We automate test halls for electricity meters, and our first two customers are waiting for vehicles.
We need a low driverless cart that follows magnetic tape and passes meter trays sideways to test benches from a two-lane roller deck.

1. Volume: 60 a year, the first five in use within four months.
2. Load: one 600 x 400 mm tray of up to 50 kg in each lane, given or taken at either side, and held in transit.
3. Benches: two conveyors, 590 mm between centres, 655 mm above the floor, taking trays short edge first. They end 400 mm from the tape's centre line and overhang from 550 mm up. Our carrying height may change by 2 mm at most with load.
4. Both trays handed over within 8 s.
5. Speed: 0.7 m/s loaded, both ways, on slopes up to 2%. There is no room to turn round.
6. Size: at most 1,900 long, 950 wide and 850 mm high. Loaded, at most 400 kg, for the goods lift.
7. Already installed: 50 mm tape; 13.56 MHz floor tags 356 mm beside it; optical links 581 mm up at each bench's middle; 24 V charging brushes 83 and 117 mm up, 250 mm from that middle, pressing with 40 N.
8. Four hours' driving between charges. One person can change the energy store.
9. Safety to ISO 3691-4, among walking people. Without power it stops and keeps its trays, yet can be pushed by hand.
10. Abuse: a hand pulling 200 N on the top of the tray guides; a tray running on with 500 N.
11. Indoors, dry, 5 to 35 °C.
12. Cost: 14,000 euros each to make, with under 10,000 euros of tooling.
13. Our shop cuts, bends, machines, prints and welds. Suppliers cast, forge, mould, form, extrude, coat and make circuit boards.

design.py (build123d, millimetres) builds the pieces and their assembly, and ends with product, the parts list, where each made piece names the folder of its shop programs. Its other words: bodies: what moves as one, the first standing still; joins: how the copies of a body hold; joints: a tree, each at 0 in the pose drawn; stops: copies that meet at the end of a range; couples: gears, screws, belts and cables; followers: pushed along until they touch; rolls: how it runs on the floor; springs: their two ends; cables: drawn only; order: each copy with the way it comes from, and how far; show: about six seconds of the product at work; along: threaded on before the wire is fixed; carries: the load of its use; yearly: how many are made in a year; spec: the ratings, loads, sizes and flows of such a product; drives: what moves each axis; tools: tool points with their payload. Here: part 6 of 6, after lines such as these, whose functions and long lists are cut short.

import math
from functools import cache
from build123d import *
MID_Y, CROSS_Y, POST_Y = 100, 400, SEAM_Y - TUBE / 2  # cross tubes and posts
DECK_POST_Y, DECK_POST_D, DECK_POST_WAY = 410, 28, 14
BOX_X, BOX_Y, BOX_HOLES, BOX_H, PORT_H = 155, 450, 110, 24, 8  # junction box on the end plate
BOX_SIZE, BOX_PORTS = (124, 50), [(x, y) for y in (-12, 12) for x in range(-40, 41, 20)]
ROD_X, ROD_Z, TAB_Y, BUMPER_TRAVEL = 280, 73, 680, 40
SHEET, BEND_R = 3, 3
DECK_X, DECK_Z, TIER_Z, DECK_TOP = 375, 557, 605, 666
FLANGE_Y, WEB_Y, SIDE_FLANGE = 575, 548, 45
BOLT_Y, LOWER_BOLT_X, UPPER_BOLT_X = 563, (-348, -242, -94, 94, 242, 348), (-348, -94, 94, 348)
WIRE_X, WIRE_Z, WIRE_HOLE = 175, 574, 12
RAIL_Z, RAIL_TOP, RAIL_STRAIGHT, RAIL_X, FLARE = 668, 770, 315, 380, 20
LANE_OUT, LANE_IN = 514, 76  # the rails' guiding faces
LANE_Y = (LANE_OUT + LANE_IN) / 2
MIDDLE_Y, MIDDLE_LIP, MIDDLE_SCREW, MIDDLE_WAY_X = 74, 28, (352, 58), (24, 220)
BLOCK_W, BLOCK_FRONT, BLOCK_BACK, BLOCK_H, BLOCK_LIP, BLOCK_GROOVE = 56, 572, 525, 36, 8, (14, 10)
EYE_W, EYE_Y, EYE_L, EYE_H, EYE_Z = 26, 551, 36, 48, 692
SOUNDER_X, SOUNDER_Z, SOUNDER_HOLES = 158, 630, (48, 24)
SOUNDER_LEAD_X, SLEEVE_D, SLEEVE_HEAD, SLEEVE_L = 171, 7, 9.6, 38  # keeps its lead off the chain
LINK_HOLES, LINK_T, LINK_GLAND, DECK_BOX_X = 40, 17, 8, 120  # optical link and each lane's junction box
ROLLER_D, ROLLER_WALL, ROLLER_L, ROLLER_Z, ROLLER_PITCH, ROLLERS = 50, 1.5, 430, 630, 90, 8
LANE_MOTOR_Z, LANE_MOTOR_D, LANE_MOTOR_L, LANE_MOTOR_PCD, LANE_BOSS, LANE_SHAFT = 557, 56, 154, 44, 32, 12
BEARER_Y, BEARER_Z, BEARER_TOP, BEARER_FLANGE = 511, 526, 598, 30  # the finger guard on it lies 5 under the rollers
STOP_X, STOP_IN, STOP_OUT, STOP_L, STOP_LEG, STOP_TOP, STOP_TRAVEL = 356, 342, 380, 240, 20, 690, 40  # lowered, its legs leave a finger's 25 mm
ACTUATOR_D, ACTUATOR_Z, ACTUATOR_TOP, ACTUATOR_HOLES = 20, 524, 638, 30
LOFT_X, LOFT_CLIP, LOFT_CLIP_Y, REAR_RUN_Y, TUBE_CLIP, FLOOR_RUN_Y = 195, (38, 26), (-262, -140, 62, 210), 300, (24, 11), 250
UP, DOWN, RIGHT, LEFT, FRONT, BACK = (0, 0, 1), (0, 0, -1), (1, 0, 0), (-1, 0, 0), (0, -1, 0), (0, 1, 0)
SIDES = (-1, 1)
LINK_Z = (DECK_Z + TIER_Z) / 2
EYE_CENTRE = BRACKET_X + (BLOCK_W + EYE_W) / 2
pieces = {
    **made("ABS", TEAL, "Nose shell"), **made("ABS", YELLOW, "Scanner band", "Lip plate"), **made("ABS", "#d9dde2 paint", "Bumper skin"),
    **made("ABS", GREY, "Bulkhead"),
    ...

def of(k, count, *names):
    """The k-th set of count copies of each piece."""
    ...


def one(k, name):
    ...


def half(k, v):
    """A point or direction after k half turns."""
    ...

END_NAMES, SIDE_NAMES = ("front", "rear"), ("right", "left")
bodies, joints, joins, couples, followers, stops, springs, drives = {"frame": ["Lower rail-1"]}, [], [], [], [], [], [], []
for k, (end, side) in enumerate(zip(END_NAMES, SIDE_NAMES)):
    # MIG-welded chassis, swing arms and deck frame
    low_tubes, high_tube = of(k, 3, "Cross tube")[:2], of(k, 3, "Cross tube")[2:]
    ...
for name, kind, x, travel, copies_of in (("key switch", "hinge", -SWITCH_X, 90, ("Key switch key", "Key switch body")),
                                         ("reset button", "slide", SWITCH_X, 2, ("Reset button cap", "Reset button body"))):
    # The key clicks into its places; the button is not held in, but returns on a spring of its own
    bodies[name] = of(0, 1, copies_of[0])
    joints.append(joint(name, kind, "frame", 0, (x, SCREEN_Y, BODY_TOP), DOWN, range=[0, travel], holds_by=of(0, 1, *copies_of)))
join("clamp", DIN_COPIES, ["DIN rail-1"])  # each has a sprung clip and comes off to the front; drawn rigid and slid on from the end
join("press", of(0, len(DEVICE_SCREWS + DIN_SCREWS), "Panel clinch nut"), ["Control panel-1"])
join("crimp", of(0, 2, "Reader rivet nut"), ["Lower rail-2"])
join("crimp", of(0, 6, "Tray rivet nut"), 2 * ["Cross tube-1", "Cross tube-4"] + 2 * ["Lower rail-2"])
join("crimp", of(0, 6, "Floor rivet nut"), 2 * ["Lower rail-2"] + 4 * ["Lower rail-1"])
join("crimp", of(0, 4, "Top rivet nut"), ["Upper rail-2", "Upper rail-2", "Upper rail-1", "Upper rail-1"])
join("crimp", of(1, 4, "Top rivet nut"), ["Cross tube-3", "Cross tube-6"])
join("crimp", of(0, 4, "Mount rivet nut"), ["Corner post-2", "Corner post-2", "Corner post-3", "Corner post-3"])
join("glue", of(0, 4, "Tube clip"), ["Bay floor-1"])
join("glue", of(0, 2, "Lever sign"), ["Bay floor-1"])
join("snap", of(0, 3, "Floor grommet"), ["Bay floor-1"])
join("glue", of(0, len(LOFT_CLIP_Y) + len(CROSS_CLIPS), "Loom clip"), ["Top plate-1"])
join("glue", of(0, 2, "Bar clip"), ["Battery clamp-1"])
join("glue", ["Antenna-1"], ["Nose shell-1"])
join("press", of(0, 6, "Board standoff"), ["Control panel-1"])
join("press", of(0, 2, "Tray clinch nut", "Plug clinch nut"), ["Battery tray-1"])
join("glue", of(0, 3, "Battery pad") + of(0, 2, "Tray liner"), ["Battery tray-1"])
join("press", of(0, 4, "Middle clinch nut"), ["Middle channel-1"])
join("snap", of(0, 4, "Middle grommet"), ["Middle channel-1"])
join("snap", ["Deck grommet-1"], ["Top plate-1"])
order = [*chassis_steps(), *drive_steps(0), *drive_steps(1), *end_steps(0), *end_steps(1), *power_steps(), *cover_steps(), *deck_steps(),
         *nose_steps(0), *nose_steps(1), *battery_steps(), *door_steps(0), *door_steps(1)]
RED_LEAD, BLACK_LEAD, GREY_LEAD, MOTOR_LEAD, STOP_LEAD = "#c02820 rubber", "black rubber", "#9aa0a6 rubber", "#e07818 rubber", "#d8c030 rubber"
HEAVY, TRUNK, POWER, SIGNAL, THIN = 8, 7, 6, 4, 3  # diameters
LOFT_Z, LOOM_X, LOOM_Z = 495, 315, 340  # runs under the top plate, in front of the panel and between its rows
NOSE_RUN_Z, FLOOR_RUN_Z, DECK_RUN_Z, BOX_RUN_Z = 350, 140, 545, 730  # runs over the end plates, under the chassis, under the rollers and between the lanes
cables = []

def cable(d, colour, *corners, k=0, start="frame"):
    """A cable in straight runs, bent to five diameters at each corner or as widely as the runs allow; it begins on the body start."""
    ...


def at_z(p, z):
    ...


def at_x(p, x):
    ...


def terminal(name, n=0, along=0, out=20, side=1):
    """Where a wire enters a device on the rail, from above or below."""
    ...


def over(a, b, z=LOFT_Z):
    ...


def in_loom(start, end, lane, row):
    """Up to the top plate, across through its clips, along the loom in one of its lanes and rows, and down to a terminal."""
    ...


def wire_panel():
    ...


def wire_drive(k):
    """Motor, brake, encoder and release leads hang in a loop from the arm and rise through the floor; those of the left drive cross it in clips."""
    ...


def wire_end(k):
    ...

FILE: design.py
def wire_lane(k):
    ports = [(DECK_BOX_X + x, y, DECK_TOP + BOX_H + PORT_H) for x, y in BOX_PORTS]

    def to_box(i, z):
        """Up through the middle channel's outer grommet, where six leads lie in a ring, and down to a port."""
        turn = math.radians(60 * i)
        return over((MIDDLE_WAY_X[1] + 7 * math.cos(turn), 7 * math.sin(turn), z), ports[(9, 8, 7, 2, 3, 4)[i]], BOX_RUN_Z + 4 * i)

    for s, i in zip(SIDES, (3, 5)):
        lead = (s * (STOP_X - ACTUATOR_D / 2), -LANE_Y, DECK_RUN_Z)
        cable(SIGNAL, BLACK_LEAD, lead, at_x(lead, s * WIRE_X + 40 * s), *to_box(i, DECK_RUN_Z), k=k)
    for s, i in zip(SIDES, (2, 4)):
        behind, z, x = 2.5 - BLOCK_BACK, DECK_TOP + 5, s * WIRE_X
        cable(THIN, "#b8bcc0 rubber", (s * EYE_CENTRE, EYE_L / 2 - EYE_Y, z), (s * EYE_CENTRE, behind, z), (x + s * 65, behind, z), (x + s * 45, -BOLT_Y, z),
              (x + s * 15, -FLANGE_Y - 10, ROLLER_Z), (x, -FLANGE_Y - 10, WIRE_Z), (x, -POST_Y, WIRE_Z), (x, -DECK_POST_Y, DECK_RUN_Z + 6),
              *to_box(i, DECK_RUN_Z + 6), k=k)
    sounder = (SOUNDER_LEAD_X, -WEB_Y, SOUNDER_Z)
    cable(THIN, BLACK_LEAD, sounder, (sounder[0], -POST_Y + 15, SOUNDER_Z), (sounder[0], -DECK_POST_Y, DECK_Z + 5), *to_box(1, DECK_Z + 5), k=k)
    cable(SIGNAL, GREY_LEAD, (DECK_X - LINK_GLAND, 0, LINK_Z), (DECK_X - 100, 0, LINK_Z), *to_box(0, LINK_Z), k=k)
    trunk, motor = (DECK_BOX_X - BOX_SIZE[0] / 2, 0, DECK_TOP + BOX_H - 4), (0, SHEET - BEARER_Y + LANE_MOTOR_L, LANE_MOTOR_Z)
    way, drop, driver = half(k, at_x(trunk, MIDDLE_WAY_X[0])), (-1 - TRUNK * k, 0, LINK_Z), terminal("Lane driver", k, -8, 32)
    cable(TRUNK, GREY_LEAD, half(k, trunk), way, at_z(way, ROLLER_Z), drop, *in_loom(drop, terminal("PLC", along=-20 + 12 * k, out=34), -1.5, 1 - k))
    drop = half(k, (0, -TRUNK - 1, LANE_MOTOR_Z))
    cable(POWER, MOTOR_LEAD, half(k, motor), drop, at_z(drop, LOFT_Z), (LOFT_X - 40, drop[1], LOFT_Z), at_z(driver, LOFT_Z), driver)


wire_panel()
for k in (0, 1):
    wire_drive(k)
    wire_end(k)
    wire_lane(k)

LOAD_STOPS = [drive["joint"] for drive in drives if drive["joint"].endswith("load stop")]
product = {
    "name": "Tape-guided AGV with a two-lane roller deck",
    "yearly": 60,
    "pieces": pieces, "bodies": bodies, "joins": joins, "joints": joints, "couples": couples, "followers": followers,
    "stops": stops, "springs": springs, "drives": drives,
    "rolls": {"along": list(FRONT), "wheels": [[f"{side} wheel", one(k, "Wheel tyre")] for k, side in enumerate(SIDE_NAMES)]
              + [[name, *parts] for name, parts in bodies.items() if name.endswith("caster wheel")]},
    "tools": [{"on": one(k, "Axle bar"), "at": half(k, (0, -LANE_Y, ROLLER_Z + ROLLER_D / 2)), "payload_kg": 50} for k in (0, 1)],
    "carries": [{"on": of(k, ROLLERS, "Roller tube")[1:-1], "newtons": 490} for k in (0, 1)],
    "cables": cables,
    "order": order,
    "show": [{"move": {"roll": 700}, "seconds": 1.8}, {"move": {name: STOP_TRAVEL for name in LOAD_STOPS}, "seconds": 1},
             {"move": {"front lane": 810, "rear lane": 810}, "seconds": 1.8, "steady": True}, {"move": {name: 0 for name in LOAD_STOPS}, "seconds": 1},
             {"move": {"front bumper": BUMPER_TRAVEL}, "seconds": 0.4}, {"move": {"front bumper": 0, "roll": 0}, "seconds": 1.8}],
    "spec": {"grams": 220000,
             "size": [847, 1680, 770], "volts": 24,
             "loads": [{"on": "Guide rail-1", "newtons": 200, "way": list(FRONT), "at": [0, -LANE_OUT, RAIL_TOP - 5]},  # a hand
                       {"on": "Load stop-2", "newtons": 500, "way": list(RIGHT), "at": [STOP_IN, -LANE_Y, STOP_TOP - 18]}]},  # a tray that runs on
}
